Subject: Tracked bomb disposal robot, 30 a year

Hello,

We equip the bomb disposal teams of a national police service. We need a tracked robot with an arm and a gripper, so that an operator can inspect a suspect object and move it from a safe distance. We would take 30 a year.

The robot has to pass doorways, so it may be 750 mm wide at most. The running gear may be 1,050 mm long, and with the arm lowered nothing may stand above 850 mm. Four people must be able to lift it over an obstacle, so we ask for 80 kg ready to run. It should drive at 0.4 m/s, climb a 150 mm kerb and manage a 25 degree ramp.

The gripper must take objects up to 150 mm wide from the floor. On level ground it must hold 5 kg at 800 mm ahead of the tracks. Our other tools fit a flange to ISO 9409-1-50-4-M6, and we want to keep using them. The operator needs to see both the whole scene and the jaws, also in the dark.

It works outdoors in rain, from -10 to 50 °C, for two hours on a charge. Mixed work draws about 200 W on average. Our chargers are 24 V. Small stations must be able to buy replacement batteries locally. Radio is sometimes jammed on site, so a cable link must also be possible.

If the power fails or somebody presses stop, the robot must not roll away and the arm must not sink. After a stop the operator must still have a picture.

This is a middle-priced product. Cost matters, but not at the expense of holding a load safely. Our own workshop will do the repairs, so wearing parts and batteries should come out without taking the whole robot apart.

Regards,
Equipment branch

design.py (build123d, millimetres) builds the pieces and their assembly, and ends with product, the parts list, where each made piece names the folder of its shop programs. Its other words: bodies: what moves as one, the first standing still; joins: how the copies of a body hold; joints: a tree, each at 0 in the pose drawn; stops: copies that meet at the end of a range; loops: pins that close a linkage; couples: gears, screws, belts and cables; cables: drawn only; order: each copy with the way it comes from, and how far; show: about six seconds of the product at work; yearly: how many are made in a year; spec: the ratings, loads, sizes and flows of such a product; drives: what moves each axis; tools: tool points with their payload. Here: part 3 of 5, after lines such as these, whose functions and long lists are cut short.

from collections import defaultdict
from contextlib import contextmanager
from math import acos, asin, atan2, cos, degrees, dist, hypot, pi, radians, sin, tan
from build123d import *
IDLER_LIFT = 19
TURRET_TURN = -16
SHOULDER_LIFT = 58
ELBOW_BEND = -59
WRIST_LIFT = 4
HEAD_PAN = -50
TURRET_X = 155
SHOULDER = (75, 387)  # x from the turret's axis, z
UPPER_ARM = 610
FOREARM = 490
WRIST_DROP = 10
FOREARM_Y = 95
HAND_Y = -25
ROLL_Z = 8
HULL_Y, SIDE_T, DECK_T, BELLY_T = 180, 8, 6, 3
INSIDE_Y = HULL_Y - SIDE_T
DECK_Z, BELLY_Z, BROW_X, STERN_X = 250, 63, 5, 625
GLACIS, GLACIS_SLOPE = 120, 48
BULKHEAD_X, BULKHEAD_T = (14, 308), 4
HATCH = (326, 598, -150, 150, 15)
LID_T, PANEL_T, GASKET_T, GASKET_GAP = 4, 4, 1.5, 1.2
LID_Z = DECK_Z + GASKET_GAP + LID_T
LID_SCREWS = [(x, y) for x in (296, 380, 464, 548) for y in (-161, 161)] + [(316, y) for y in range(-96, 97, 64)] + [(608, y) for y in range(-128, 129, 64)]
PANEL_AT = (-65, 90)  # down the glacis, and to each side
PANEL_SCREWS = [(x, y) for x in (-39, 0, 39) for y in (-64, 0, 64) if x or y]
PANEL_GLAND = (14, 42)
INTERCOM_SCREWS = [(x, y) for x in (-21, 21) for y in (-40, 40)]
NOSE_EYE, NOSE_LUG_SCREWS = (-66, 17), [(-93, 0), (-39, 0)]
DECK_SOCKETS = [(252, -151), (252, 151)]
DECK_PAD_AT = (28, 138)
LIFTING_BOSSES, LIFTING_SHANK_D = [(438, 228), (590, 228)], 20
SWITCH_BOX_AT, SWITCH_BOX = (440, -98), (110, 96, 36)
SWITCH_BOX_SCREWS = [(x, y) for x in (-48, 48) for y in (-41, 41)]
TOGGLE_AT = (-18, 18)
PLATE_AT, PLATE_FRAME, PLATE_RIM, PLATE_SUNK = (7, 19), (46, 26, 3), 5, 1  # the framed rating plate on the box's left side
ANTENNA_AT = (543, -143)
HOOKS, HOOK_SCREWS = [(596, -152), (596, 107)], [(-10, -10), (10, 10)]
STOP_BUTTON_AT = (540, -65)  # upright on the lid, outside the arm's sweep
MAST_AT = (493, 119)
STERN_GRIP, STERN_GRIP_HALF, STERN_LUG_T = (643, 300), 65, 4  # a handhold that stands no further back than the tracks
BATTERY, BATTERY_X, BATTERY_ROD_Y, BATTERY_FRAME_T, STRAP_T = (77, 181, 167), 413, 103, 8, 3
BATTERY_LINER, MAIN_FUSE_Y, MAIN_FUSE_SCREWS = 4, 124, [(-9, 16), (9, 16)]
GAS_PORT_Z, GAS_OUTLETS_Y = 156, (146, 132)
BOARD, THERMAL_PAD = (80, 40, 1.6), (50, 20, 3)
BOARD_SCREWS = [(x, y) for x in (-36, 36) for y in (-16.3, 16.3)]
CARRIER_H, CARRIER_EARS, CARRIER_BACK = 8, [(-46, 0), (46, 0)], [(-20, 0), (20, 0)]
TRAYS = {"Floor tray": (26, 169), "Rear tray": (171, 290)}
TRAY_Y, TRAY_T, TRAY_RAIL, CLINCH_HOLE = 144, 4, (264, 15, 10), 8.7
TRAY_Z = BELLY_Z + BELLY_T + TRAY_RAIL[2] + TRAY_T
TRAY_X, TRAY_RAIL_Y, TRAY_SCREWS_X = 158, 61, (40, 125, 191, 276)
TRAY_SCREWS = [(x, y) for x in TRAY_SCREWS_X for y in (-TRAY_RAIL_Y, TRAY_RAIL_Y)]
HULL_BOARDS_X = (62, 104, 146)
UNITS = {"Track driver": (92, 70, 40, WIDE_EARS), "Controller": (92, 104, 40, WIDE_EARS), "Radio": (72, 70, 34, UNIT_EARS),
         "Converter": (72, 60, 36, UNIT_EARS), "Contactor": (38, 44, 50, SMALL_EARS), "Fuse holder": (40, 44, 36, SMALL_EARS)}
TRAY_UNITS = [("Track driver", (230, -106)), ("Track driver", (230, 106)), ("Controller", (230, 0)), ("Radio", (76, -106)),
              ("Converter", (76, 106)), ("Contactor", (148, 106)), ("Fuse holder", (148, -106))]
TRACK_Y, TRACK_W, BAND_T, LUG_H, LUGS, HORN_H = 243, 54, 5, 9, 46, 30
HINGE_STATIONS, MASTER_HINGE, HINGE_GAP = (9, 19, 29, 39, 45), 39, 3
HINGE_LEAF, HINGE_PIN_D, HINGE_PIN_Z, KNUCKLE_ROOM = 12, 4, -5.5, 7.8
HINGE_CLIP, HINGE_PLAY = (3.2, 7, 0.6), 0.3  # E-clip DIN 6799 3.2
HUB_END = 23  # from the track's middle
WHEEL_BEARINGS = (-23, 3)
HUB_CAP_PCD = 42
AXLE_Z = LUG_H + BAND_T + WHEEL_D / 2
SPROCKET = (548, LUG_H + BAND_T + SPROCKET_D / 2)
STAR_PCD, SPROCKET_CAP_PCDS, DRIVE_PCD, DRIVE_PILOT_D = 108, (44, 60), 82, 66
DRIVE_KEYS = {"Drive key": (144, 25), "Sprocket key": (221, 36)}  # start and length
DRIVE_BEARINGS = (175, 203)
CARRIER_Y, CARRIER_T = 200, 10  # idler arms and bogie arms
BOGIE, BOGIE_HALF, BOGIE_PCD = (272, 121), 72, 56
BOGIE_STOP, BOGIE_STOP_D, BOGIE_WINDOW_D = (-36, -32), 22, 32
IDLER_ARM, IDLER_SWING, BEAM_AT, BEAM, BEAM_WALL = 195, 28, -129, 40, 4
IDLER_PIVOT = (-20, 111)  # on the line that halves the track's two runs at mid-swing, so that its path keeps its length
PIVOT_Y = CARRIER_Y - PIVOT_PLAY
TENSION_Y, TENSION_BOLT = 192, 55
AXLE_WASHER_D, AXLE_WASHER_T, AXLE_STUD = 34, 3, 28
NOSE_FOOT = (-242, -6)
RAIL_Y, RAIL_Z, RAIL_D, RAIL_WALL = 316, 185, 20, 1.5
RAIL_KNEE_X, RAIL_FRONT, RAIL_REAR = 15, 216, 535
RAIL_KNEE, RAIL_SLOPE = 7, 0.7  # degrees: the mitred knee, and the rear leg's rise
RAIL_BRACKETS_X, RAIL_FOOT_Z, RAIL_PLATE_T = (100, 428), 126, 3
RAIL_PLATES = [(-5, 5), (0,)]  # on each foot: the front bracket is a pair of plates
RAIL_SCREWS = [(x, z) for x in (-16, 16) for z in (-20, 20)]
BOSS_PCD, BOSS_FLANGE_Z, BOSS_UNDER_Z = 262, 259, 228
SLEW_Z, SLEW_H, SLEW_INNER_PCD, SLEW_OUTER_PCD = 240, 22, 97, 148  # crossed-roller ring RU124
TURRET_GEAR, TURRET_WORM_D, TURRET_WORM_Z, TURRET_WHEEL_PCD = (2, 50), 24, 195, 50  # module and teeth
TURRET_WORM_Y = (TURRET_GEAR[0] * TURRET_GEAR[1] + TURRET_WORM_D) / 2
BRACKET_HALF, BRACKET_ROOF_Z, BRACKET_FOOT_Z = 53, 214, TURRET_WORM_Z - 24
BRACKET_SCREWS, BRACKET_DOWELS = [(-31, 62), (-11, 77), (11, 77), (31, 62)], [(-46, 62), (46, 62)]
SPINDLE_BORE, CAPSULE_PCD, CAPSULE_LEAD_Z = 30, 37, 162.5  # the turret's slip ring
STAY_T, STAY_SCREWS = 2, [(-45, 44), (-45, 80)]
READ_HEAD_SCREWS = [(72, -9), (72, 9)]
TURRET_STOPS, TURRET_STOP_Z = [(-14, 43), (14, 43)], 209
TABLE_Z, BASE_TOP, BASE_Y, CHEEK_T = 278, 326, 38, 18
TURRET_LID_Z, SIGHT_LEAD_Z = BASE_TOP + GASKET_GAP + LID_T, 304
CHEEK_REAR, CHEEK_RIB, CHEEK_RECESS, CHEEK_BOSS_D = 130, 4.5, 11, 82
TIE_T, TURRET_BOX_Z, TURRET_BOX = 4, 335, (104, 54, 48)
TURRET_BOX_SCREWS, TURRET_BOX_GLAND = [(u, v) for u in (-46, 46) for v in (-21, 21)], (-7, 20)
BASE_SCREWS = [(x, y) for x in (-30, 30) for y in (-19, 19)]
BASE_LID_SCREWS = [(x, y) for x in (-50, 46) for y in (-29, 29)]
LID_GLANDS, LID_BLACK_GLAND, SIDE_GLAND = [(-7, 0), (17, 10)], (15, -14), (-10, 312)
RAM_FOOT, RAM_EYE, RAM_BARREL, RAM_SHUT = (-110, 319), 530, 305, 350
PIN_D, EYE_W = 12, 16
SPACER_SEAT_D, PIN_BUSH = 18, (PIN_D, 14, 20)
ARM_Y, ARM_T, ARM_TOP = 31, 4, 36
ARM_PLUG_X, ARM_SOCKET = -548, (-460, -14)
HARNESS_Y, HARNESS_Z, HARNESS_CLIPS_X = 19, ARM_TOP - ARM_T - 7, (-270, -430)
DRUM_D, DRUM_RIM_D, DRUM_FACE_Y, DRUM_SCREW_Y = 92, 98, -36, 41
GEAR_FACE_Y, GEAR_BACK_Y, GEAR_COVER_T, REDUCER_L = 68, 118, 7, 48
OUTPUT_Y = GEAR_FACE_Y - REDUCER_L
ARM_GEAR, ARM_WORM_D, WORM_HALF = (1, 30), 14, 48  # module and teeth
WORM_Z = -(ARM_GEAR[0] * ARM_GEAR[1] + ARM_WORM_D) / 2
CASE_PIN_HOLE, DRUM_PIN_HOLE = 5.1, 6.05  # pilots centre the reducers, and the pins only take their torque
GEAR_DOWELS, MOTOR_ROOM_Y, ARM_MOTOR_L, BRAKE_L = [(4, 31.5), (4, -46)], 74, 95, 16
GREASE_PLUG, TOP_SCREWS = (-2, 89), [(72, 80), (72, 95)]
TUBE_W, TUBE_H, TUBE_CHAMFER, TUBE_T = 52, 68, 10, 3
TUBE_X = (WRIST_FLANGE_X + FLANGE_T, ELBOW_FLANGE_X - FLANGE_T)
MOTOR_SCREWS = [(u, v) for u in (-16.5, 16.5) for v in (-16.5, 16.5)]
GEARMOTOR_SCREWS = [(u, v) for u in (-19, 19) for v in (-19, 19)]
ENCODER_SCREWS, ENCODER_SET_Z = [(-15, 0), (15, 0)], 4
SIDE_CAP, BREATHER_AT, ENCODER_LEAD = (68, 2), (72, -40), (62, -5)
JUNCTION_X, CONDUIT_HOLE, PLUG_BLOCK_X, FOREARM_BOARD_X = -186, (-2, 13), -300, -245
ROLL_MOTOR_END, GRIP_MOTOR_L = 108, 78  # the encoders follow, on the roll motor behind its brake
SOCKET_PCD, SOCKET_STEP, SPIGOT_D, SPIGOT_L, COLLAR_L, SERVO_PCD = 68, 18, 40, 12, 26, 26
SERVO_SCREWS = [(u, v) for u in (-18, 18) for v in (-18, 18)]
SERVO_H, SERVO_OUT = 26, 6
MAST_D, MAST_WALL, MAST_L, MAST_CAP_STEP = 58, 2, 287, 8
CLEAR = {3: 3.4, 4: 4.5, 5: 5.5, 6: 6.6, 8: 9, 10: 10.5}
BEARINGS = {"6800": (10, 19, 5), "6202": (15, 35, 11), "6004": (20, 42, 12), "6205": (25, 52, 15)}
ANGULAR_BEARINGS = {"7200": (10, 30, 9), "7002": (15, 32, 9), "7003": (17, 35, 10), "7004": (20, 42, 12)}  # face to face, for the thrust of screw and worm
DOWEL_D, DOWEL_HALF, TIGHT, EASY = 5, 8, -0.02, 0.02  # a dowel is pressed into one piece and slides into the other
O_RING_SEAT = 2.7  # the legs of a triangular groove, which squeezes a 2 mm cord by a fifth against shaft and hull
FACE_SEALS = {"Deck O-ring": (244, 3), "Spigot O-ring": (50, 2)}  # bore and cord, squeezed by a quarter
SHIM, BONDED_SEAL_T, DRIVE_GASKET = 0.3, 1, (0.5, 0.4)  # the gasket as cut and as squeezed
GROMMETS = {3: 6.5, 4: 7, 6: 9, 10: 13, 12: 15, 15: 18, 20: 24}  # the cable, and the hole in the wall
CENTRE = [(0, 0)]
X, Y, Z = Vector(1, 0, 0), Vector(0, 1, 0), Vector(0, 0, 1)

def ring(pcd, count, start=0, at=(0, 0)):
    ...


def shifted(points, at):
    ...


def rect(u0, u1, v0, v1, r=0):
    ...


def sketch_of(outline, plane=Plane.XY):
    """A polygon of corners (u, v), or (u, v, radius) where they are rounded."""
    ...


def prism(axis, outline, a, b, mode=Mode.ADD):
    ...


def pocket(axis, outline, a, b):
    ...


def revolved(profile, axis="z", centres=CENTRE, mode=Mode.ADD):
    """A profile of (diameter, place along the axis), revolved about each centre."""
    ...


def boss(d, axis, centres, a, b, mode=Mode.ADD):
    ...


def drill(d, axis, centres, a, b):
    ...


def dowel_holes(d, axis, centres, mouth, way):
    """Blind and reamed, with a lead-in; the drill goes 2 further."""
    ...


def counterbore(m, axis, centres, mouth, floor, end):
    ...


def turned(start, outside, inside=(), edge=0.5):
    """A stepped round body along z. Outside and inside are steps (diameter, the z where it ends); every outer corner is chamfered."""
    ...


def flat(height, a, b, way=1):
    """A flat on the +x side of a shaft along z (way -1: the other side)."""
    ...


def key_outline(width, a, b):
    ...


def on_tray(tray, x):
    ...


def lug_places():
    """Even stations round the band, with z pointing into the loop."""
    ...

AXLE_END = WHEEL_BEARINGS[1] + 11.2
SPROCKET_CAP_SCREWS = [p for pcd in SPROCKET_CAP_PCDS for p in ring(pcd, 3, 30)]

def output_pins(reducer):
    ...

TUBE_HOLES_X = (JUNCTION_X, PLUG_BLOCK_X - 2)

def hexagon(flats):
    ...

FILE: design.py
def make_clinch_nut():
    with BuildPart() as nut:
        turned(-0.9, [(CLINCH_HOLE, 0), (11, 4)], [(6, 4)], edge=0)
    return nut.part


def make_ring(bore, d, length):
    """Bushes, seals, washers; with no bore, pins and rods."""
    with BuildPart() as part:
        turned(0, [(d, length)], [(bore, length)], edge=0)
    return part.part


def make_dowel(d, length):
    with BuildPart() as pin:
        turned(0, [(d, length)], edge=0.3)
    return pin.part


def make_o_ring(bore, cord):
    with BuildPart() as seal:
        Torus((bore + cord) / 2, cord / 2)
    return seal.part


def make_grommet(cable, wall=3):
    with BuildPart() as grommet:
        turned(-wall, [(GROMMETS[cable] + 0.1, 0), (GROMMETS[cable] + 2.5, 1.5)], [(cable + 0.1, 1.5)], edge=0)
    return grommet.part


def make_blanking_plug(hole):
    with BuildPart() as plug:
        turned(-4, [(hole + 0.1, 0), (hole + 2, 0.8)], edge=0)
    return plug.part


def make_harness_clip():
    with BuildPart() as clip:
        prism("x", [(-6.5, 7), (-6.5, -6.5, 5), (6.5, -6.5, 5), (6.5, 7)], -8, 8)
        drill(10, "x", CENTRE, -8, 8)
    return clip.part


def make_main_fuse():
    with BuildPart() as holder:
        prism("z", rect(-28, 28, -11, 11, 3), 0, 13)
        prism("z", rect(-14, 14, 0, 21, 3), 0, 3)
        drill(CLEAR[3], "z", MAIN_FUSE_SCREWS, 0, 3)
    return holder.part


def make_battery_rod():
    with BuildPart() as rod:
        turned(-180, [(6, 0)])
    return rod.part


def make_e_clip(groove_d, d, t, gap=0.84):
    with BuildPart() as clip:
        turned(0, [(d, t)], [(groove_d, t)], edge=0)
        pocket("z", rect(0, d, -gap * groove_d / 2, gap * groove_d / 2), 0, t)
    return clip.part


def make_bearing_ring(number, outer):
    bore, d, width = (BEARINGS | ANGULAR_BEARINGS)[number]
    race, balls, back = bore + 0.28 * (d - bore) + 0.06 * outer, 0.14 * (d - bore), d if outer else bore
    with BuildPart() as part:
        revolved([(back, 0), (race, 0), (race, width / 4), (race + balls, width / 2), (race, 3 * width / 4), (race, width), (back, width)])
    return part.part


def make_key(width, height, length):
    with BuildPart() as key:
        prism("x", key_outline(width, 0, length), 0, height)
    return key.part


def make_fitting(m, steps, bore=0, thread=8, nut=None):
    """Glands, sockets, switches and the antenna: a thread toward -z and a stepped body."""
    with BuildPart() as fitting:
        turned(-thread, [(m, 0), *steps], edge=1)
        if nut:
            prism("z", hexagon(nut), 0, 3.5)
        if bore:
            drill(bore, "z", CENTRE, -thread, steps[-1][1])
    return fitting.part


def make_deck_connector():
    with BuildPart() as connector:
        turned(-14, [(16, 0), (28, 6), (32, 18)], edge=1)
        drill(7, "z", ring(36, 8), 6, 18)
    return connector.part


def make_thermal_pad():
    with BuildPart() as pad:
        Box(*THERMAL_PAD, align=(Align.CENTER, Align.CENTER, Align.MAX))
    return pad.part


def make_antenna_whip():
    with BuildPart() as whip:
        revolved([(0, 40), (13, 40), (13, 110), (10, 155), (5, 175), (4, 212, 1.5), (0, 212)])
    return whip.part


def make_battery():
    length, width, height = BATTERY
    with BuildPart() as battery:
        prism("z", rect(-length / 2, length / 2, -width / 2, width / 2, 4), 0, height)
        for way in (-1, 1):
            pocket("z", rect(-length / 2, -12, way * 62, way * width / 2), height, height - 14)
            prism("z", rect(-31, -19, way * 75, way * 77), height - 14, height - 2)
            drill(6, "y", [(0, GAS_PORT_Z)], way * width / 2, way * (width / 2 - 4))
    return battery.part


def make_unit(length, width, height, ears):
    """A boxed unit on a base plate with two holes."""
    reach_x, reach_y = max(length / 2, ears[1][0] + 6), max(width / 2, ears[1][1] + 6)
    with BuildPart() as unit:
        prism("z", rect(-reach_x, reach_x, -reach_y, reach_y, 3), 0, 4)
        prism("z", rect(-length / 2, length / 2, -width / 2, width / 2, 3), 4, height - 10)
        prism("z", rect(-length / 2 + 4, length / 2 - 4, -8, 8), height - 10, height)
        drill(CLEAR[4], "z", ears, 0, 4)
    return unit.part


def make_terminal_block():
    with BuildPart() as block:
        prism("z", rect(-5, 5, -12, 12, 1), 0, 14)
    return block.part


def make_intercom():
    with BuildPart() as box:
        prism("z", rect(-27, 27, -46, 46, 4), 0, 24)
        fillet(box.faces().sort_by(Axis.Z)[-1].edges(), 1.5)
        pocket("z", rect(-19, 19, -28, 2, 1), 24, 23)
        drill(14, "z", CENTRE, 0, 3)
        counterbore(3, "z", INTERCOM_SCREWS, 24, 21, 0)
    return box.part


def make_track_gearbox():
    with BuildPart() as case:
        turned(100, [(80, INSIDE_Y), (DRIVE_PILOT_D - 0.04, INSIDE_Y + 2.5)], [(14, 106), (66, 160), (40.2, INSIDE_Y + 2.5)])
        prism("z", rect(-40, 40, -40, 40, 8), 160, INSIDE_Y)
        drill(40.2, "z", CENTRE, 160, INSIDE_Y)
        drill(6, "z", ring(DRIVE_PCD, 4, 45), 160, INSIDE_Y)
    return case.part


def make_track_carrier():
    with BuildPart() as carrier:
        turned(134, [(62, 159.9), (40, 171.5)], [(0, 140), (25, 171.5)])
        boss(24, "z", ring(38, 3), 106.1, 134)
        pocket("z", rect(0, 15.8, -4, 4), 140, 172)
    return carrier.part


def make_track_stator():
    with BuildPart() as stator:
        turned(45, [(80, 100)], [(12.1, 51), (53, 94), (12.1, 100)])
    return stator.part


def make_track_rotor():
    with BuildPart() as rotor:
        turned(12, [(12, 51.1), (52, 93.9), (12, 133)])
    return rotor.part


def make_slew_ring(outer):
    with BuildPart() as race:
        if outer:
            revolved([(122.2, 0), (165, 0), (165, SLEW_H), (122.2, SLEW_H), (122.2, 16), (132.2, 11), (122.2, 6)])
            counterbore(5, "z", ring(SLEW_OUTER_PCD, 10), SLEW_H, SLEW_H - 5.5, 0)
        else:
            revolved([(80, 0), (122, 0), (122, 6), (132, 11), (122, 16), (122, SLEW_H), (80, SLEW_H)])
            counterbore(5, "z", ring(SLEW_INNER_PCD, 10, 18), 0, 5.5, SLEW_H)
    return race.part


def make_read_head():
    with BuildPart() as head:
        prism("z", rect(38, 78, -14, 14, 2), BOSS_UNDER_Z - 14, BOSS_UNDER_Z)
        drill(CLEAR[3], "z", READ_HEAD_SCREWS, BOSS_UNDER_Z - 14, BOSS_UNDER_Z)
    return head.part


def make_capsule_body():
    with BuildPart() as body:
        turned(200, [(SPINDLE_BORE - 0.1, TABLE_Z + 3), (43, TABLE_Z + 6)], [(12.1, 210), (18.1, 270), (0, TABLE_Z + 6)])
        drill(CLEAR[3], "z", ring(CAPSULE_PCD, 3), TABLE_Z + 3, TABLE_Z + 6)
    return body.part


def make_capsule_rotor():
    with BuildPart() as rotor:
        turned(CAPSULE_LEAD_Z - 5.5, [(28, CAPSULE_LEAD_Z + 5.5), (16, 199.9), (12, 210.1), (18, 269.9)])
        for way in (-1, 1):
            flat(6, CAPSULE_LEAD_Z + 5.5, BRACKET_FOOT_Z + 3, way)
    return rotor.part


def make_gearmotor(length):
    """The flange's face is z = 0, the shaft points to -z."""
    with BuildPart() as motor:
        turned(-4, [(31.96, 0), (42, 30), (44, length)], [(25, 0), (8.1, 6), (30.2, 26), (0, length)], edge=1.5)
        prism("z", rect(-24, 24, -24, 24, 5), 0, 6)
        drill(8.1, "z", CENTRE, 0, 6)
        drill(CLEAR[4], "z", GEARMOTOR_SCREWS, 0, 6)
    return motor.part


def make_gearmotor_shaft():
    with BuildPart() as shaft:
        turned(-32, [(8, 6.1), (30, 25.9)])
        flat(3.3, -32, -10)
    return shaft.part


def make_roll_motor():
    with BuildPart() as motor:
        turned(-13, [(21.96, -10), (40, 90), (42, ROLL_MOTOR_END)], [(8.1, 2), (24.2, 22), (0, ROLL_MOTOR_END)], edge=1)
        drill(4, "z", ring(32, 4, 45), -10, -1)
    return motor.part


def make_end_encoder(d, length):
    with BuildPart() as cap:
        turned(0, [(d, length)], edge=1)
    return cap.part


def make_roll_motor_shaft():
    with BuildPart() as shaft:
        turned(-36, [(8, 2.1), (24, 21.9)])
        prism("z", rect(0, 5, -1, 1), -34, -20)
    return shaft.part


def make_arm_motor(d):
    with BuildPart() as motor:
        turned(-3, [(18.96, 0), (d, 75), (30, ARM_MOTOR_L)], [(15, 0), (4.1, 6), (25, 68), (4.1, ARM_MOTOR_L)])
        prism("z", rect(-20.1, 20.1, -20.1, 20.1, 4), 0, 4)
        drill(4.1, "z", CENTRE, 0, 4)
        drill(CLEAR[3], "z", MOTOR_SCREWS, 0, 4)
    return motor.part


def make_arm_rotor():
    with BuildPart() as rotor:
        turned(-23, [(4, 6.1), (24, 67.9), (4, ARM_MOTOR_L + BRAKE_L - 1)], edge=0.3)
        flat(1.5, -23, -8)
    return rotor.part


def make_reducer_case(flange, body, output, pilot, case_pcd, case_n, case_pins, **_):
    with BuildPart() as case:
        turned(OUTPUT_Y + 4, [(body, 47), (flange, GEAR_FACE_Y), (pilot - 0.02, GEAR_FACE_Y + 3)],
               [(output + 0.1, 30), (output + 8.1, 62), (output + 0.1, GEAR_FACE_Y + 3)])
        counterbore(4, "z", ring(case_pcd, case_n, 22.5), 47, 55, GEAR_FACE_Y)
        dowel_holes(CASE_PIN_HOLE, "z", ring(case_pcd, 2, case_pins + 90), GEAR_FACE_Y, -1)
    return case.part


def make_reducer_output(output, out_pcd, out_n, out_m, out_pins, **_):
    with BuildPart() as carrier:
        turned(OUTPUT_Y, [(output, 30.05), (output + 8, 61.95), (output, GEAR_FACE_Y - 1)], [(9, 36), (22.1, 62), (18.1, GEAR_FACE_Y - 1)])
        drill(out_m, "z", ring(out_pcd, out_n), OUTPUT_Y, OUTPUT_Y + 15)
        dowel_holes(6 + TIGHT, "z", ring(out_pcd, 2, out_pins), OUTPUT_Y, 1)
    return carrier.part


def make_reducer_input():
    with BuildPart() as shaft:
        turned(36.1, [(22, 61.9), (18, GEAR_FACE_Y - 1)], [(10, GEAR_FACE_Y - 1)])
        prism("z", rect(4.22, 6, -4, 4), 40, 66)
    return shaft.part


def make_encoder_hub():
    with BuildPart() as hub:
        turned(0, [(14, 14.9)], [(4.02, 14.9)], edge=0.3)
        drill(3, "y", [(0, ENCODER_SET_Z)], 0, 7)
    return hub.part


def make_encoder():
    with BuildPart() as case:
        turned(0, [(42, 24)], [(14.1, 16), (0, 24)], edge=1)
        counterbore(3, "z", ENCODER_SCREWS, 24, 20, 0)
    return case.part


def make_servo():
    with BuildPart() as case:
        prism("z", rect(-23, 23, -23, 23, 6), -SERVO_H, 0)
        revolved([(0, 0), (24.1, 0), (24.1, -8), (34.1, -8), (34.1, -18), (20.1, -18), (20.1, -SERVO_H), (0, -SERVO_H)], mode=Mode.SUBTRACT)
        drill(CLEAR[3], "z", SERVO_SCREWS, -SERVO_H, 0)
    return case.part


def make_servo_output():
    with BuildPart() as flange:
        turned(1 - SERVO_H, [(20, -17.95), (34, -8.05), (24, 0.3), (36, SERVO_OUT)], [(14, SERVO_OUT)], edge=0)
        drill(4, "z", ring(SERVO_PCD, 3), 0.3, SERVO_OUT)
    return flange.part


def make_actuator(barrel, length, motor_at, motor_end, collar, cap_screws=()):
    """The foot pin is y, the rod runs out along z, and the motor lies on the +x side. collar: diameter and length of the wiper's ring."""
    half = max(v for _, v, _ in barrel) + 3
    case = rect(-half, motor_at + 24, -half, half, half - 4)
    with BuildPart() as actuator:
        prism("z", case, 17, 48)
        pocket("y", [(12, 17), (90, 17), (90, 32)], -40, 40)
        prism("y", [(-11, 20), (-11, -11, 10.5), (11, -11, 10.5), (11, 20)], -EYE_W / 2, EYE_W / 2)
        prism("z", barrel, 48, length - collar[1])
        boss(collar[0], "z", CENTRE, length - collar[1], length)
        for outline, z in ((case, 36), (barrel, length - collar[1] - 6)):  # seams of the gear case and the end cap
            with BuildSketch(Plane.XY.offset(z)):
                add(sketch_of(outline))
                offset(amount=-0.5, mode=Mode.SUBTRACT)
            extrude(amount=0.6, mode=Mode.SUBTRACT)
        for at in cap_screws:
            boss(5.5, "z", [at], length - collar[1], length - collar[1] + 1)
        boss(8, "z", [(motor_at + 12, 0)], 23, 30)
        pocket("z", shifted(hexagon(3), (motor_at + 12, 0)), 23, 25)
        revolved([(0, 48), (42, 48), (42, motor_end, 4), (0, motor_end)], "z", [(motor_at, 0)])
        revolved([(12, 30), (20.1, 30), (20.1, length), (0, length), (0, length - 8), (12, length - 8)], mode=Mode.SUBTRACT)
        drill(PIN_D, "y", CENTRE, -EYE_W, EYE_W)
    return actuator.part


def make_actuator_rod(length, eye):
    with BuildPart() as rod:
        revolved([(12.2, -length), (20, -length), (20, 10.5, 9), (0, 10.5), (0, -20), (12.2, -20)])
        for way in (-1, 1):
            pocket("z", rect(-12, 12, way * eye / 2, way * 12), -13, 11)
        drill(PIN_D, "y", CENTRE, -12, 12)
    return rod.part


HULL = Location()
NOSE = Pos(BROW_X, 0, DECK_Z) * Rot(0, -GLACIS_SLOPE, 0)
IDLER = Pos(IDLER_PIVOT[0], 0, IDLER_PIVOT[1]) * Rot(0, IDLER_LIFT, 0)
BOSS = Pos(TURRET_X, 0, 0)
TURRET = BOSS * Rot(0, 0, TURRET_TURN)
CHEEKS = TURRET * Pos(SHOULDER[0], 0, SHOULDER[1])
UPPER = CHEEKS * Rot(0, SHOULDER_LIFT, 0)
DRUM = UPPER * Pos(-UPPER_ARM, 0, 0)
FORE = DRUM * Rot(0, ELBOW_BEND, 0)
TUBE = FORE * Pos(0, FOREARM_Y, WORM_Z)
WRIST = FORE * Pos(-FOREARM, 0, -WRIST_DROP)
PITCHED = WRIST * Rot(0, WRIST_LIFT, 0)
HAND = PITCHED * Pos(0, HAND_Y, 0)
PALM = HAND * Pos(0, 0, ROLL_Z)
MAST = Pos(*MAST_AT, LID_Z + SOCKET_STEP + COLLAR_L)
MAST_TOP = MAST * Pos(0, 0, MAST_L + MAST_CAP_STEP + COLLAR_L)
HEAD = MAST_TOP * Rot(0, 0, HEAD_PAN)
SIDES = {"left": -1, "right": 1}

def facing(z_dir, x_dir=X, at=(0, 0, 0)):
    return Plane(origin=at, x_dir=x_dir, z_dir=z_dir).location


def outward(side, x=0, y=0, z=0):
    """z points out to that side from |y|, and y up."""
    return facing(Y * side, X * -side, (x, side * y, z))


def up(distance):
    return Pos(0, 0, distance)


def point(frame, *at):
    return (frame * Pos(*at)).position if at else frame.position


def way_of(frame, direction=Z):
    return point(frame, *direction) - frame.position


def listed(vector):
    return [round(v, 6) for v in vector]


# ================================================================ The record of the assembly: places, bodies, joins, joints and order
PLACES, BODIES = defaultdict(list), defaultdict(list, hull=[])
JOINS, JOINTS, LOOPS, COUPLES, DRIVES, STOPS, CAMERAS, STEPS = [], [], [], [], [], [], [], [[]]


def place(piece, body, at):
    PLACES[piece].append(at)
    BODIES[body].append(f"{piece}-{len(PLACES[piece])}")
    return BODIES[body][-1]


def step(names, way=Z, travel=60, path=None, **how):
    if path:
        how["path"] = [listed(move) for move in path]
    elif "in_place" not in how:
        how.update({"from": listed(way), "travel": travel})
    STEPS[-1].append({"put": list(names), **how} if STEPS[-1] else {"put": list(names)})
    return names


def fit(piece, body, at, way=Z, travel=60, join=None, **how):
    """One copy, which comes from the given way in its own coordinates. join: its kind, and what it joins to."""
    name, = step([place(piece, body, at)], way_of(at, way), travel, **how)
    if join:
        JOINS.extend([name, other, join[0]] for other in join[1:])
    return name


def fit_unit(parts, way, travel=60, **how):
    return step([place(*part) for part in parts], way, travel, **how)


def screws(kind, m, length, body, face, points=CENTRE, sunk=2):
    """Screws whose heads bear on the face's plane z = 0; sunk: how deep that lies in the work."""
    piece = f"{kind} screw M{m}x{length}" + ", thread lock" * (m >= 8)
    return step([place(piece, body, face * Pos(u, v)) for u, v in points], way_of(face), length + sunk)


def set_screw(m, length, body, frame, way, tip, z, sunk=2):
    """A radial set screw whose tip bears at that distance from the frame's z axis."""
    return screws("Set", m, length, body, frame * facing(way, Z, way * (tip + length) + Z * z), sunk=sunk)


def dowels(body, host, face, points, d=DOWEL_D, length=2 * DOWEL_HALF):
    """Pins that are pressed into the host under the face's plane z = 0."""
    for u, v in points:
        fit(f"Dowel {d}x{length}", body, face * Pos(u, v, -DOWEL_HALF), travel=20, join=("press", host))


def grommet(cable, body, wall, at):
    fit(f"Grommet {cable}", body, at, travel=15, join=("press", wall))


def face_seal(seal, body, face):
    """An O-ring in a groove under the face's plane z = 0."""
    fit(seal, body, face * up(-0.75 * FACE_SEALS[seal][1] / 2))


def sealed_screws(length, body, face, points, kind="Cap"):
    step([place("Bonded seal", body, face * Pos(u, v)) for u, v in points], way_of(face))
    screws(kind, 6, length, body, face * up(BONDED_SEAL_T), points)


def bearing(number, shaft_body, housing_body, at, way=Z, travel=30):
    return fit_unit([(f"Bearing {number} inner ring", shaft_body, at), (f"Bearing {number} outer ring", housing_body, at)], way_of(at, way), travel)


@contextmanager
def group(name, way=Z, travel=100, **how):
    """What is fitted inside is built aside, and then put in as one."""
    STEPS.append([])
    yield
    steps = STEPS.pop()
    STEPS[-1].append({"group": name, "steps": steps})
    step(["@" + name], way, travel, **how)


def joint(name, on, moves, frame, axis=Z, limits=None, kind="hinge", **words):
    JOINTS.append({"name": name, "type": kind, "on": on, "moves": moves, "at": listed(frame.position), "axis": listed(way_of(frame, axis)),
                   **({"range": listed(limits)} if limits else {}), **words})


def couple(follows, driver, between, ratio=None, **words):
    COUPLES.append({"follows": follows, "drive": driver, "between": between, **({"ratio": ratio} if ratio else {}), **words})


def drive(name, by, rated, peak, speed, **words):
    DRIVES.append({"joint": name, "by": list(by), "rated": rated, "peak": peak, "speed": speed, **words})


def pin_through(piece, body, frame, half, clip="E-clip 9", t=1.1, play=0.4):
    """A headed pin along the frame's z, through lugs that end at half to each side."""
    pin = fit(piece, body, frame * up(half), travel=2 * half + 10)
    fit(clip, body, frame * up(-half - play - t), -X, 15, join=("snap", pin))


# ================================================================ Chassis
def weld_hull():
    belly = fit("Belly", "hull", HULL)
    fit("Battery frame", "hull", Pos(BATTERY_X, 0, BELLY_Z + BELLY_T), travel=200, join=("weld", belly))
    bulkheads = [fit("Bulkhead", "hull", facing(X, Y, (x, 0, 0)), Y, 200, join=("weld", belly)) for x in BULKHEAD_X]
    for side in SIDES.values():
        fit("Tray rail", "hull", Pos(TRAY_X, side * TRAY_RAIL_Y, TRAY_Z - TRAY_T - TRAY_RAIL[2] / 2), travel=200, join=("weld", belly))
    walls = [fit(f"Hull side {name}", "hull", HULL, Y * side, join=("weld", belly, *bulkheads)) for name, side in SIDES.items()]
    deck = fit("Deck", "hull", HULL, travel=120, join=("weld", belly, *walls, *bulkheads))
    fit("Deck pad", "hull", Pos(*DECK_PAD_AT, DECK_Z), join=("weld", deck))
    lugs = [fit("Stern lug", "hull", facing(-Y, X, (0, y, 0)), X, join=("weld", belly, deck)) for y in (STERN_GRIP_HALF, STERN_LUG_T - STERN_GRIP_HALF)]
    fit("Stern grip", "hull", facing(Y, X, (STERN_GRIP[0], -STERN_GRIP_HALF, STERN_GRIP[1])), travel=140, join=("weld", *lugs))
    for wall, side in zip(walls, SIDES.values()):
        for x, z in LIFTING_BOSSES:
            fit("Lifting boss", "hull", outward(side, x, HULL_Y, z), join=("weld", wall))
        fit("Idler boss", "hull", outward(side, IDLER_PIVOT[0], HULL_Y, IDLER_PIVOT[1]), join=("weld", wall))
        fit("Bogie stop", "hull", outward(side, BOGIE[0] + BOGIE_STOP[0], 0, BOGIE[1] + BOGIE_STOP[1]), join=("weld", wall))


def build_wheel(name, carrier, at):
    """A twin wheel on its axle; at lies in the middle of the track."""
    with group(name, way_of(at), 60):
        hub = fit("Wheel hub", name, at)
        tyres = [fit("Tyre", name, at * Rot(turn, 0, 0), join=("glue", hub)) for turn in (0, 180)]
        bearing("6202", carrier, name, at * up(WHEEL_BEARINGS[0]), -Z)
        bearing("6202", carrier, name, at * up(WHEEL_BEARINGS[1]))
        fit("Wheel axle", carrier, at, -Z)
        fit("Wheel washer", carrier, at * up(AXLE_END))
        screws("Button", 8, 16, carrier, at * up(AXLE_END + 2))
        fit("Hub cap", name, at * up(HUB_END))
        screws("Button", 3, 10, name, at * up(HUB_END + 4), ring(HUB_CAP_PCD, 3, 60))
    joint(name, carrier, name, Pos(at.position), -Y)
    return tyres


def build_track_drive(name, side):
    body, axis = f"{name} sprocket", outward(side, SPROCKET[0], 0, SPROCKET[1])
    gearbox, carrier, stator, rotor, *_ = fit_unit(
        [("Track gearbox", "hull", axis), ("Track planet carrier", body, axis), ("Track motor stator", "hull", axis),
         ("Track motor rotor", f"{name} track rotor", axis), ("Track brake", "hull", axis * up(23)), ("Track encoder", "hull", axis * up(9))],
        Z, path=[Y * -4 * side, X * -14, Z * 86, Y * -30 * side, Z * 110])
    with group(f"{name} drive shaft", Y * side):
        housing = fit("Drive housing", "hull", axis)
        fit("Drive gasket", "hull", axis * up(HULL_Y), -Z)
        bearing("6205", body, "hull", axis * up(DRIVE_BEARINGS[0]), -Z)
        shaft = fit("Drive shaft", body, axis, -Z, 100)
        fit("Drive spacer", body, axis, travel=80)
        bearing("6205", body, "hull", axis * up(DRIVE_BEARINGS[1]), travel=60)
        for key, (start, _) in DRIVE_KEYS.items():
            fit(key, body, axis * Pos(8.5, 0, start), path=[way_of(axis, X) * 5, Y * side * (60 if start > HULL_Y else -60)], join=("press", shaft))
        fit("Drive seal", "hull", axis * up(DRIVE_BEARINGS[1] + 15), join=("press", housing))
    sealed_screws(25, "hull", axis * up(188), ring(DRIVE_PCD, 4, 45))
    face = axis * up(TRACK_Y + TRACK_W / 2 + 4)
    with group(body, Y * side):
        hub = fit("Sprocket hub", body, axis)
        fit("Seal race", body, axis * up(DRIVE_BEARINGS[1] + 16), -Z, join=("press", hub))
        disc = fit("Sprocket disc", body, axis * up(TRACK_Y), -Z, join=("glue", hub))
        star = fit("Sprocket star", body, axis * up(TRACK_Y), -Z)
        fit("Sprocket disc", body, axis * up(TRACK_Y) * Rot(180, 0, 0), join=("glue", star))
        screws("Button", 5, 35, body, face, ring(STAR_PCD, 6))
    fit("Axle washer", body, axis * up(260))
    screws("Button", 10, 20, body, axis * up(263))
    fit("Sprocket cap", body, face)
    screws("Cap", 3, 12, body, face * up(5), SPROCKET_CAP_SCREWS)
    joint(f"{name} track", "hull", body, Pos(point(axis, 0, 0, 200)), -Y)
    joint(f"{name} track rotor", "hull", f"{name} track rotor", Pos(point(axis, 0, 0, 70)), -Y)
    couple(f"{name} track rotor", f"{name} track", [rotor, carrier], 60, unit=True)
    drive(f"{name} track", [stator, rotor], 38, 90, 300, brake=True)
    return disc, star


def build_bogie(name, side):
    body, axis = f"{name} bogie", outward(side, BOGIE[0], 0, BOGIE[1])
    fit("Bogie pin", "hull", axis)
    screws("Cap", 6, 16, "hull", axis * up(188), ring(BOGIE_PCD, 4, 45))
    stop, wheels = f"Bogie stop-{1 + (side > 0)}", {}
    with group(body, Y * side):
        arm = fit("Bogie arm", body, axis * up(CARRIER_Y))
        sleeve = fit("Bogie sleeve", body, axis, join=("weld", arm))
        for start, way in ((188.2, -Z), (251.8, Z)):
            fit("Pivot bush", body, axis * up(start), way, join=("press", sleeve))
        for number, x in ((2, -BOGIE_HALF), (3, BOGIE_HALF)):
            wheel = f"{name} wheel {number}"
            wheels[wheel] = build_wheel(wheel, body, outward(side, BOGIE[0] + x, TRACK_Y, AXLE_Z))
            fit("Lock nut M10", body, outward(-side, BOGIE[0] + x, -CARRIER_Y, AXLE_Z))
    fit("Axle washer", "hull", axis * up(262))
    screws("Button", 10, 20, "hull", axis * up(265))
    swing = round(degrees(2 * asin((BOGIE_WINDOW_D - BOGIE_STOP_D) / 4 / hypot(*BOGIE_STOP))), 2)
    joint(body, "hull", body, axis * up(225), limits=(-swing, swing), holds_by="load")
    STOPS.extend({"joint": body, "at": end, "between": [arm, stop]} for end in (-swing, swing))
    return wheels


def fit_pin_spacers(body, frame, plates, way_in):
    """Each spacer comes in between the plates, and is pressed outward."""
    for plate, (name, side) in zip(plates, SIDES.items()):
        at = frame * outward(side)
        with group(f"{body} {name} spacer", path=[way_of(at, -Z) * 15, way_in]):
            spacer = fit("Pin spacer", body, at, join=("press", plate))
            fit("Pin bush", body, at * up(ARM_Y - 1 - PIN_BUSH[2]), join=("press", spacer))


def build_idler_frame():
    body = "idler frame"
    with group(body, way_of(IDLER, -X), 160):
        beam = fit("Idler beam", body, IDLER * Pos(BEAM_AT, 0, 0))
        lugs = [fit("Idler lug", body, IDLER * facing(-Y, X, (0, y, 0)), -X, join=("weld", beam)) for y in (ARM_T - ARM_Y, ARM_Y)]
        arms = [(IDLER * facing(-Y, X, (0, y, 0)), way) for y, way in ((-CARRIER_Y, Z), (CARRIER_Y + CARRIER_T, -Z))]
        for arm, (at, way) in zip([fit("Idler arm", body, at, way, join=("weld", beam)) for at, way in arms], arms):
            fit("Pivot bush", body, at, way, join=("press", arm))
        fit_pin_spacers(body, NOSE_FOOT_AT, lugs, X * -60)
        for side in SIDES.values():
            fit("Nut M6", body, IDLER * facing(-X, Z, (BEAM_AT - BEAM / 2, side * TENSION_Y, 0)), travel=100)
            fit("Tension bolt", body, IDLER * facing(-X, Z, (AXLE_WASHER_D / 2 + 4 - IDLER_ARM, side * TENSION_Y, 0)), travel=130)
    for number, (name, side) in enumerate(SIDES.items(), 1):
        pivot = outward(side, IDLER_PIVOT[0], PIVOT_Y, IDLER_PIVOT[1])
        fit("Idler pivot", "hull", pivot, travel=40, join=("glue", f"Idler boss-{number}"))  # screwed in with thread lock
        collar = facing(Y * side, -Z, (0, side * HULL_Y, AXLE_Z))
        with group(f"{name} shaft collar", way_of(collar, X), 60):
            fit("Shaft collar", "hull", collar)
            fit("Shaft O-ring", "hull", collar * up(0.3 * O_RING_SEAT), -Z)
    fit("Cross shaft", "hull", facing(Y, X, (0, 0, AXLE_Z)), travel=430)
    for side in SIDES.values():
        set_screw(6, 6, "hull", facing(Y * side, -Z, (0, side * HULL_Y, AXLE_Z)), X, 10, 10)
    joint(body, "hull", body, IDLER, Y, (-IDLER_SWING, 0))


def build_rail(name, side):
    rear = Pos(RAIL_KNEE_X, side * RAIL_Y, RAIL_Z) * Rot(0, -RAIL_SLOPE, 0)
    front = rear * Rot(0, RAIL_KNEE, 0) * Rot(0, 0, 180)
    feet = [outward(side, x, HULL_Y, RAIL_FOOT_Z) for x in RAIL_BRACKETS_X]
    with group(f"{name} rail", path=[Y * side * 10, Z * 180]):
        rail = fit("Rail", "hull", rear)
        nose = fit("Rail nose", "hull", front, X, join=("weld", rail))
        for tube, leg, length in ((rail, rear, RAIL_REAR), (nose, front, RAIL_FRONT)):
            fit("Rail plug", "hull", leg * facing(X, Y, (length, 0, 0)), join=("weld", tube))
        for x, plates, foot in zip(RAIL_BRACKETS_X, RAIL_PLATES, feet):
            spots = [(x + u - side * RAIL_PLATE_T / 2, 0, (x + u - RAIL_KNEE_X) * tan(radians(RAIL_SLOPE))) for u in plates]
            brackets = [fit("Rail bracket", "hull", facing(X * side, Y * side, at), -Y, join=("weld", rail)) for at in spots]
            fit("Rail foot", "hull", foot, -Z, join=("weld", *brackets))
    for foot in feet:
        screws("Cap", 6, 12, "hull", foot * up(RAIL_PLATE_T), RAIL_SCREWS)


def lay_track(name, at):
    """The track is laid round the wheels open, closed by the master hinge's headed pin and its clip, and set to 200 N with the idlers up.

    Over their swing its path changes by 3.5 mm either way, which the carcass takes as 60 N. The clip lies on the hull's side.
    """
    with group(f"{name} track", in_place="wound"):
        carcass = fit("Track carcass", "hull", at)
        track = fit("Track", "hull", at, in_place="poured", join=("overmould", carcass))
    hinge = at * lug_places()[MASTER_HINGE] * outward(SIDES[name], z=HINGE_PIN_Z)
    pin_through("Track hinge pin", "hull", hinge, TRACK_W / 2, "E-clip 3.2", HINGE_CLIP[2], HINGE_PLAY)
    return track


def build_running_gear(name, side):
    disc, star = build_track_drive(name, side)
    wheels = build_bogie(name, side)
    wheels[f"{name} wheel 1"] = build_wheel(f"{name} wheel 1", "hull", outward(side, 0, TRACK_Y + 0.2, AXLE_Z))
    JOINS.append([f"Wheel axle-{len(PLACES['Wheel axle'])}", "Cross shaft-1", "glue"])  # screwed in with thread lock
    inside = IDLER * facing(Y * -side, Z, (-IDLER_ARM, side * CARRIER_Y, 0))
    for k in range(2):  # the tension bolt's head bears on their rims
        fit("Axle washer", "idler frame", inside * up(k * AXLE_WASHER_T), X)
    wheels[f"{name} idler"] = build_wheel(f"{name} idler", "idler frame", IDLER * outward(side, -IDLER_ARM, TRACK_Y))
    fit("Lock nut M10", "idler frame", inside * up(2 * AXLE_WASHER_T), travel=20)
    build_rail(name, side)
    track = lay_track(name, Pos(0, side * TRACK_Y, 0))
    for wheel, tyres in wheels.items():
        couple(wheel, f"{name} track", [tyres[0], star if wheel.endswith("idler") else disc], belt=track)


def board_on_carrier(body, at):
    carrier = fit("Board carrier", body, at)
    fit("Thermal pad", body, at * up(CARRIER_H), join=("glue", carrier))
    fit("Driver board", body, at * up(CARRIER_H))
    screws("Button", 3, 6, body, at * up(CARRIER_H + BOARD[2]), BOARD_SCREWS)


def fit_electrics():
    """Each tray is fitted out on the bench, plugged in while it lies under the hatch, slid forward, and screwed down from under the belly.

    In service it comes back the same way, once the batteries are lifted out.
    """
    for name, (front, _) in TRAYS.items():
        feet = [p for p in TRAY_SCREWS if on_tray(name, p[0])]
        with group(name.lower(), path=[Z * 35, X * (HATCH[0] + 6 - front), Z * 160]):
            tray = fit(name, "hull", up(TRAY_Z - TRAY_T))
            for at in feet:
                fit("Clinch nut M6", "hull", Pos(*at, TRAY_Z), join=("press", tray))
            for piece, at in TRAY_UNITS:
                if on_tray(name, at[0]):
                    fit(piece, "hull", Pos(*at, TRAY_Z))
                    screws("Cap", 4, 10, "hull", Pos(*at, TRAY_Z + 4), UNITS[piece][3])
            for x in HULL_BOARDS_X:
                if on_tray(name, x):
                    at = Pos(x, 0, TRAY_Z) * Rot(0, 0, 90)
                    board_on_carrier("hull", at)
                    screws("Cap", 4, 12, "hull", at * up(CARRIER_H), CARRIER_EARS)
        sealed_screws(25, "hull", up(BELLY_Z) * Rot(180, 0, 0), feet, "Button")
    for y in GAS_OUTLETS_Y:
        grommet(6, "hull", "Belly-1", facing(X, Y, (STERN_X, y, BELLY_Z + BELLY_T + GAS_PORT_Z)))
    floor = Pos(BATTERY_X, 0, BELLY_Z + BELLY_T)
    fit("Battery liner", "hull", floor, travel=200, join=("glue", "Belly-1"))
    for turn in (0, 180):
        fit("Battery", "hull", floor * Rot(0, 0, turn) * Pos(-BATTERY[0] / 2, 0), travel=200)
    for side in SIDES.values():
        fit("Battery rod", "hull", floor * Pos(0, side * BATTERY_ROD_Y, 180.5), travel=200)
    fit("Battery strap", "hull", floor * up(BATTERY[2]))
    for side in SIDES.values():
        fit("Lock nut M6", "hull", floor * Pos(0, side * BATTERY_ROD_Y, BATTERY[2] + STRAP_T))
    fuse = floor * Pos(0, MAIN_FUSE_Y, BATTERY[2] + STRAP_T)
    fit("Main fuse", "hull", fuse)
    screws("Button", 3, 10, "hull", fuse * up(3), MAIN_FUSE_SCREWS)
    for at in DECK_SOCKETS:
        fit("Deck connector", "hull", Pos(*at, DECK_Z))


PANELS = {name: NOSE * Pos(PANEL_AT[0], side * PANEL_AT[1], GASKET_GAP + PANEL_T) for name, side in SIDES.items()}


def close_nose():
    for name, face in PANELS.items():
        fit("Panel gasket", "hull", face * up(-PANEL_T - GASKET_GAP))
        panel = fit(f"Nose panel {name}", "hull", face * up(-PANEL_T))
        screws("Button", 5, 12, "hull", face, PANEL_SCREWS)
    fit("Nose lug", "hull", NOSE)
    screws("Button", 6, 12, "hull", NOSE * up(5), NOSE_LUG_SCREWS)
    fit_nose_actuator()
    fit("Black gland", "hull", PANELS["left"] * Pos(*PANEL_GLAND))
    grommet(4, "hull", panel, PANELS["right"])
    fit("Intercom", "hull", PANELS["right"])
    screws("Cap", 3, 25, "hull", PANELS["right"] * up(21), INTERCOM_SCREWS)


def actuator_frame(foot, eye, motor_side):
    along = (eye.position - foot.position).normalized()
    return facing(along, way_of(foot, Y).cross(along) * motor_side, foot.position)


def fit_actuator(name, base, foot, moved, eye, motor_side, way, stroke):
    """An actuator between two pins along y; stroke: its shortest and longest distance between them."""
    frame, length = actuator_frame(foot, eye, motor_side), (eye.position - foot.position).length
    body, rod = f"{name.lower()} actuator", f"{name.lower()} rod"
    parts = fit_unit([(f"{name} actuator", body, frame), (f"{name} actuator rod", rod, frame * up(length))], way, 150)
    joint(body, base, body, foot, Y)
    joint(rod, body, rod, frame * up(stroke[0] - 60), limits=[end - length for end in stroke], kind="slide")
    LOOPS.append({"between": [rod, moved], "at": listed(eye.position), "axis": listed(way_of(eye, Y))})
    return parts


NOSE_FOOT_AT, NOSE_EYE_AT = IDLER * Pos(NOSE_FOOT[0], 0, NOSE_FOOT[1]), NOSE * Pos(NOSE_EYE[0], 0, NOSE_EYE[1])
RAM_FOOT_AT, RAM_EYE_AT = TURRET * Pos(RAM_FOOT[0], 0, RAM_FOOT[1]), UPPER * Pos(-RAM_EYE, 0, 0)


def fit_nose_actuator():
    parts = fit_actuator("Nose", "idler frame", NOSE_FOOT_AT, "hull", NOSE_EYE_AT, -1, Z, (195, 270))
    pin_through("Long pin", "idler frame", NOSE_FOOT_AT * outward(-1), ARM_Y)
    pin_through("Short pin", "hull", NOSE_EYE_AT * facing(-Y, -Z), 15)
    drive("idler frame", parts, 270, 340, 4)  # on a lever of 101 to 107


def close_lid():
    top, box = up(LID_Z), Pos(*SWITCH_BOX_AT, LID_Z + GASKET_GAP)
    fit("Lid gasket", "hull", up(DECK_Z))
    with group("lid"):
        lid = fit("Lid", "hull", up(LID_Z - LID_T))
        for at in (SWITCH_BOX_AT, MAST_AT):
            grommet(20, "hull", lid, top * Pos(*at))
        fit("Switch box gasket", "hull", box * up(-GASKET_GAP))
        switch_box = fit("Switch box", "hull", box)
        screws("Cap", 4, 12, "hull", box * up(-GASKET_GAP - LID_T) * Rot(180, 0, 0), SWITCH_BOX_SCREWS)
        fit("Main switch", "hull", box * facing(-X, Y, (-SWITCH_BOX[0] / 2, *TOGGLE_AT)))
        for piece in ("Plate frame", "Rating plate"):  # bonded with epoxy
            fit(piece, "hull", box * outward(-1, PLATE_AT[0], SWITCH_BOX[1] / 2 - PLATE_SUNK, PLATE_AT[1]), travel=20, join=("glue", switch_box))
        fit("Emergency stop button", "hull", top * Pos(*STOP_BUTTON_AT))
    screws("Cap", 4, 12, "hull", top, LID_SCREWS)
    fit_unit([(piece, "hull", top * Pos(*ANTENNA_AT)) for piece in ("Antenna base", "Antenna whip")], Z)
    for at in HOOKS:
        fit("Reel hook", "hull", top * Pos(*at))
        screws("Cap", 4, 8, "hull", top * Pos(*at, 4), HOOK_SCREWS)


# ================================================================ Arm
def fit_encoder(case_body, shaft_body, at):
    hub = at * up(1.05)
    fit("Joint encoder hub", shaft_body, hub)
    set_screw(3, 4, shaft_body, hub, Y, 2, ENCODER_SET_Z)
    fit("Joint encoder", case_body, at)
    screws("Cap", 3, 25, case_body, at * up(20), ENCODER_SCREWS)


TIE = TURRET * facing(X, Y, (CHEEK_REAR + TIE_T, 0, TURRET_BOX_Z))


def build_turret_drive():
    worm_axis = BOSS * facing(X, -Y, (0, TURRET_WORM_Y, TURRET_WORM_Z))
    below = Rot(180, 0, 0)
    with group("turret drive", path=[Z * 23, Vector(-45, -35, 0), Z * 90]):
        seat_boss = fit("Turret boss", "hull", BOSS)
        face_seal("Deck O-ring", "hull", BOSS * up(DECK_Z) * below)
        fit_unit([("Slew bearing outer ring", "hull", BOSS * up(SLEW_Z)), ("Slew bearing inner ring", "turret", TURRET * up(SLEW_Z))], Z)
        screws("Cap", 5, 25, "hull", BOSS * up(SLEW_Z + SLEW_H - 5.5), ring(SLEW_OUTER_PCD, 10))
        fit("Turret seal", "hull", BOSS * up(SLEW_Z + SLEW_H + 0.5), join=("press", seat_boss))
        spindle = fit("Turret spindle", "turret", TURRET, travel=90)
        screws("Cap", 5, 25, "turret", TURRET * up(SLEW_Z + 5.5) * below, ring(SLEW_INNER_PCD, 10, 18))
        fit("Turret encoder ring", "turret", TURRET * up(216), -Z, join=("glue", spindle))
        fit("Turret encoder head", "hull", BOSS, -Z)
        screws("Cap", 3, 20, "hull", BOSS * up(BOSS_UNDER_Z - 14) * below, READ_HEAD_SCREWS)
        fit("Turret striker pin", "turret", TURRET * outward(-1, 0, 15.5, TURRET_STOP_Z), join=("press", spindle))
        with group("worm bracket", -Z):
            bracket = fit("Worm bracket", "hull", BOSS)
            for at in TURRET_STOPS:
                fit("Turret stop pin", "hull", BOSS * Pos(*at, TURRET_STOP_Z - 2), join=("press", bracket))
            dowels("hull", bracket, BOSS * up(BOSS_UNDER_Z), BRACKET_DOWELS, 6)
        screws("Button", 6, 25, "hull", BOSS * up(BRACKET_ROOF_Z) * Rot(0, 180, 0), BRACKET_SCREWS)
        wheel = fit("Turret wheel", "turret", BOSS * up(TURRET_WORM_Z) * Rot(0, 0, 90), -Z)
        screws("Cap", 5, 16, "turret", TURRET * up(TURRET_WORM_Z) * below, ring(TURRET_WHEEL_PCD, 6))
        worm = screw_in("Turret worm", "turret worm", worm_axis, TURRET_GEAR[0])
        bearing("7002", "turret worm", "hull", worm_axis * up(40))
        bearing("7002", "turret worm", "hull", worm_axis * up(-49), -Z)
        cap = BOSS * facing(-X, Z, (-BRACKET_HALF, TURRET_WORM_Y, TURRET_WORM_Z))
        fit("Turret worm cap", "hull", cap)
        screws("Cap", 3, 10, "hull", cap * up(3), ring(40, 3))
        flange = worm_axis * up(BRACKET_HALF) * Rot(0, 0, 180)
        motor = fit_unit([("Turret gearmotor", "hull", flange), ("Turret gearmotor shaft", "turret worm", flange)], X)
        screws("Cap", 4, 12, "hull", flange * up(6), GEARMOTOR_SCREWS)
        set_screw(4, 6, "turret worm", worm_axis, -X, 3.3, 28)
        fit_unit([("Turret slip ring body", "turret", TURRET), ("Turret slip ring rotor", "hull", BOSS)], Z, 140)
        screws("Cap", 3, 10, "turret", TURRET * up(TABLE_Z + 6), ring(CAPSULE_PCD, 3))
        stay = BOSS * up(BRACKET_FOOT_Z - STAY_T)
        fit("Slip ring stay", "hull", stay, Y, 100)
        screws("Button", 3, 10, "hull", stay * below, [(x, -y) for x, y in STAY_SCREWS])
    screws("Cap", 6, 16, "hull", BOSS * up(BOSS_FLANGE_Z), ring(BOSS_PCD, 8))
    # Past 135 degrees to the right the controller keeps the arm out of the mast's room; on a slope it limits the reach to the side
    joint("turret", "hull", "turret", BOSS * up(SLEW_Z + SLEW_H / 2), limits=(-150 - TURRET_TURN, 150 - TURRET_TURN))
    joint("turret worm", "hull", "turret worm", worm_axis)
    couple("turret worm", "turret", [worm, wheel], TURRET_GEAR[1])
    drive("turret", motor, 60, 80, 16.5)  # 3 N m, and 4 N m at 3.3 A, through 50:1 at 40 %


def screw_in(piece, body, axis, module):
    """A worm is turned in past its wheel."""
    return step([place(piece, body, axis)], way_of(axis, -Z), 110, lead=round(pi * module, 4), at=listed(axis.position))[0]


def build_turret():
    """The cheeks are welded on a mandrel, which holds their bearing seats in line and at their distance."""
    face_seal("Spigot O-ring", "turret", TURRET * up(TABLE_Z))
    with group("turret base"):
        base = fit("Turret base", "turret", TURRET)
        cheeks = [fit(f"Cheek {name}", "turret", TURRET, Y * side, join=("weld", base)) for name, side in SIDES.items()]
        tie = fit("Cheek tie", "turret", TIE * up(-TIE_T), join=("weld", *cheeks))
    sealed_screws(20, "turret", TURRET * up(TABLE_Z + 10), BASE_SCREWS)
    grommet(4, "turret", base, TURRET * facing(X, Y, (56, 0, SIGHT_LEAD_Z)))
    for piece, side in (("Vent plug", -1), ("Black gland", 1)):
        fit(piece, "turret", TURRET * outward(side, SIDE_GLAND[0], BASE_Y, SIDE_GLAND[1]))
    fit("Turret lid gasket", "turret", TURRET * up(BASE_TOP), travel=120)
    fit("Turret lid", "turret", TURRET * up(TURRET_LID_Z - LID_T), travel=120)
    screws("Button", 3, 10, "turret", TURRET * up(TURRET_LID_Z), BASE_LID_SCREWS)
    for at in LID_GLANDS:
        fit("Gland M16", "turret", TURRET * Pos(*at, TURRET_LID_Z))
    fit("Black gland", "turret", TURRET * Pos(*LID_BLACK_GLAND, TURRET_LID_Z))
    for side in SIDES.values():
        bearing("6004", "upper arm", "turret", CHEEKS * outward(side, y=BASE_Y), -Z)
    grommet(4, "turret", tie, TIE)
    fit("Terminal block", "turret", TIE * Pos(-22, 0), join=("glue", tie))
    fit("Turret box", "turret", TIE)
    screws("Cap", 3, 30, "turret", TIE * up(26.5), TURRET_BOX_SCREWS, sunk=24)
    fit("Black gland", "turret", TIE * facing(-X, Y, (-TURRET_BOX[0] / 2, *TURRET_BOX_GLAND)))


def build_upper_arm():
    body, hub_axis = "upper arm", UPPER * Rot(0, -60, 0) * facing(Y, X)  # the hub's set screw faces the rear, above the tie
    parts = fit_actuator("Shoulder", "turret", RAM_FOOT_AT, body, RAM_EYE_AT, 1, way_of(TURRET, -X), (RAM_SHUT, RAM_SHUT + 250))
    pin_through("Foot pin", "turret", RAM_FOOT_AT * outward(-1), 22)
    with group(body, way_of(UPPER, -X), 120):
        back = fit("Arm back", body, UPPER * up(ARM_TOP - ARM_T))
        plates = [fit(f"Arm plate {name}", body, UPPER * facing(-Y, X, (0, y, 0)), way, join=("weld", back))
                  for name, y, way in (("left", ARM_T - ARM_Y, Z), ("right", ARM_Y, -Z))]
        fit("Arm throat", body, UPPER * up(-38), -Z, join=("weld", *plates))
        fit("Arm tie", body, UPPER * Pos(-146, 0, -49) * Rot(0, 46, 0), -Z, join=("weld", *plates))
        fit("Arm rest", body, UPPER * Pos(-151, -ARM_Y, ARM_TOP - ARM_T), -Y, join=("weld", plates[0]))
        fit("Shoulder hub", body, hub_axis, travel=90, join=("weld", *plates))
        fit("Elbow drum", body, DRUM * facing(Y), -X, join=("weld", *plates, back))
        fit_pin_spacers(body, RAM_EYE_AT, plates, way_of(UPPER, -Z) * 80)
    fit("Shoulder pin", body, hub_axis, -Z, 140)
    set_screw(8, 12, body, hub_axis, X, 8.5, 0)
    plate = CHEEKS * facing(Y, Z, (0, BASE_Y + CHEEK_T, 0))
    fit("Encoder plate", "turret", plate)
    screws("Button", 3, 10, "turret", plate * up(4), ring(54, 3))
    fit_encoder("turret", body, plate * up(4))
    fit("Arm plug", body, UPPER * Pos(ARM_PLUG_X, 0, ARM_TOP))
    fit("Arm connector", body, UPPER * outward(1, ARM_SOCKET[0], ARM_Y, ARM_SOCKET[1]))
    joint("shoulder", "turret", body, UPPER, Y, (-SHOULDER_LIFT, 80 - SHOULDER_LIFT))
    pin_through("Long pin", body, RAM_EYE_AT * outward(-1), ARM_Y)
    for way in (X, -X, Z, -Z):  # they close the rim's drain holes
        screws("Button", 3, 6, body, DRUM * facing(way, Y, way * DRUM_RIM_D / 2 + Y * DRUM_SCREW_Y))
    for x in HARNESS_CLIPS_X:
        for side in SIDES.values():
            fit("Harness clip", body, UPPER * Pos(x, side * HARNESS_Y, HARNESS_Z), -Z, 70, join=("glue", back))
    drive("shoulder", parts, 400, 480, 5)


def build_gear_housing(name, box, frame, output_body, output_frame):
    """Motor, worm, wheel and reducer of the elbow or the wrist."""
    body, way, reducer = "forearm", box["way"], box["reducer"]
    wheel_body, worm_body = f"{name.lower()} wheel", f"{name.lower()} worm"
    axis = frame * facing(Y, -Z)
    worm_axis = frame * facing(X * way, Z, (0, FOREARM_Y, WORM_Z))
    housing = fit(f"{name} housing", body, frame)
    dowels(body, housing, frame * facing(Y, X, (0, GEAR_BACK_Y, 0)), [(x, -z) for x, z in GEAR_DOWELS])
    dowels(body, housing, frame * facing(-Y, X, (0, GEAR_FACE_Y, 0)), ring(reducer["case_pcd"], 2, reducer["case_pins"]))
    screws("Set", 6, 6, body, frame * up(max(corner[1] for corner in box["outline"])), [GREASE_PLUG])
    bearing("6800", wheel_body, body, axis * up(77), travel=50)
    with group(wheel_body, way_of(axis), 90):
        fit("Input shaft", wheel_body, axis * Rot(0, 0, 6 * (way > 0)))
        wheel = fit("Arm wheel", wheel_body, axis * Rot(0, 0, 6 * (way > 0)) * up(FOREARM_Y))
        set_screw(4, 6, wheel_body, axis * Rot(0, 0, 6 * (way > 0)), X, 4.2, FOREARM_Y + 10)
    worm_axis *= Rot(0, 0, 180 * (way > 0))
    worm = screw_in(box["worm"], worm_body, worm_axis, ARM_GEAR[0])
    bearing("6800", worm_body, body, worm_axis * up(40), travel=100)
    bearing("6800", worm_body, body, worm_axis * up(3 - box["nose"]), -Z)
    flange = worm_axis * up(WORM_HALF) * Rot(0, 0, 90)
    *motor, _ = fit_unit([(f"{box['motor']} stator", body, flange), (f"{box['motor']} rotor", worm_body, flange),
                          (f"{box['motor']} brake", body, flange * up(ARM_MOTOR_L))], way_of(flange), 120)
    screws("Cap", 3, 10, body, flange * up(4), MOTOR_SCREWS)
    set_screw(3, 4, worm_body, worm_axis, Y, 1.5, 29)
    for cap in (frame * facing(X * -way, Z, (-way * box["nose"], FOREARM_Y, WORM_Z)), frame * facing(-Y, -Z, (way * SIDE_CAP[0], GEAR_FACE_Y, SIDE_CAP[1]))):
        fit("Bearing cap", body, cap)
        screws("Button", 3, 8, body, cap * up(3), ring(26, 3))
    bearing("6800", wheel_body, body, axis * up(GEAR_BACK_Y))
    cover = fit(f"{name} cover", body, frame, Y)
    grommet(3, body, cover, frame * outward(1, way * ENCODER_LEAD[0], GEAR_BACK_Y + GEAR_COVER_T, ENCODER_LEAD[1]))
    screws("Cap", 4, 12, body, frame * facing(Y, X, (0, GEAR_BACK_Y + GEAR_COVER_T - 4, 0)), [(x, -z) for x, z in box["screws"]])
    with group(f"{name.lower()} reducer", way_of(axis, -Z), 60):  # its pins are pressed on the bench, with an anvil under the output's back
        _, output, eccentric = fit_unit([(f"{name} reducer case", body, axis), (f"{name} reducer output", output_body, output_frame * facing(Y)),
                                         (f"{name} reducer input", wheel_body, axis * Rot(0, 0, 6 * (way > 0)))], way_of(axis, -Z))
        dowels(output_body, output, output_frame * facing(-Y, X, (0, OUTPUT_Y, 0)), [(x, -z) for x, z in output_pins(reducer)], 6, box["pin"])
    screws("Cap", 4, 20, body, frame * facing(-Y, X, (0, 55, 0)), ring(reducer["case_pcd"], reducer["case_n"], 22.5))
    joint(wheel_body, body, wheel_body, axis * up(FOREARM_Y))
    joint(worm_body, body, worm_body, worm_axis)
    couple(wheel_body, reducer["joint"], [eccentric, output], reducer["ratio"], unit=True)
    couple(worm_body, wheel_body, [worm, wheel], way * ARM_GEAR[1])
    return motor


def weld_forearm():
    body = "forearm"
    right = fit("Forearm shell right", body, TUBE)
    left = fit("Forearm shell left", body, TUBE * Rot(180, 0, 0), Y, join=("weld", right))
    for x, way in zip(TUBE_X, (-1, 1)):
        flange = fit("Forearm flange", body, TUBE * facing(X * way, Y, (x, 0, 0)), join=("weld", left, right))
        for rise in (-1, 1):
            at = TUBE * facing(Y * way * rise, X * -way, (x, 0, rise * TUBE_H / 2)) * up(-2)
            fit("Forearm gusset", body, at, Y, join=("weld", flange, left, right))
    for x in TUBE_HOLES_X:
        grommet(15, body, left, TUBE * outward(-1, x, TUBE_W / 2))


def couple_output(drum, frame, case_frame, output_body, reducer, seat_y, length):
    """Bolts the next link to a reducer's output, and leads its angle back to the encoder on the cover."""
    screws("Cap", reducer["out_m"], length, output_body, frame * facing(-Y, X, (0, seat_y, 0)), ring(reducer["out_pcd"], reducer["out_n"]))
    fit("Encoder shaft", output_body, frame * facing(Y, X, (0, OUTPUT_Y - 10, 0)), travel=130, join=("glue", drum))  # thread lock
    fit_encoder("forearm", output_body, case_frame * facing(Y, X, (0, GEAR_BACK_Y + GEAR_COVER_T, 0)))


JUNCTION, PLUG_BLOCK = (TUBE * outward(-1, x, TUBE_W / 2) for x in (JUNCTION_X, PLUG_BLOCK_X))
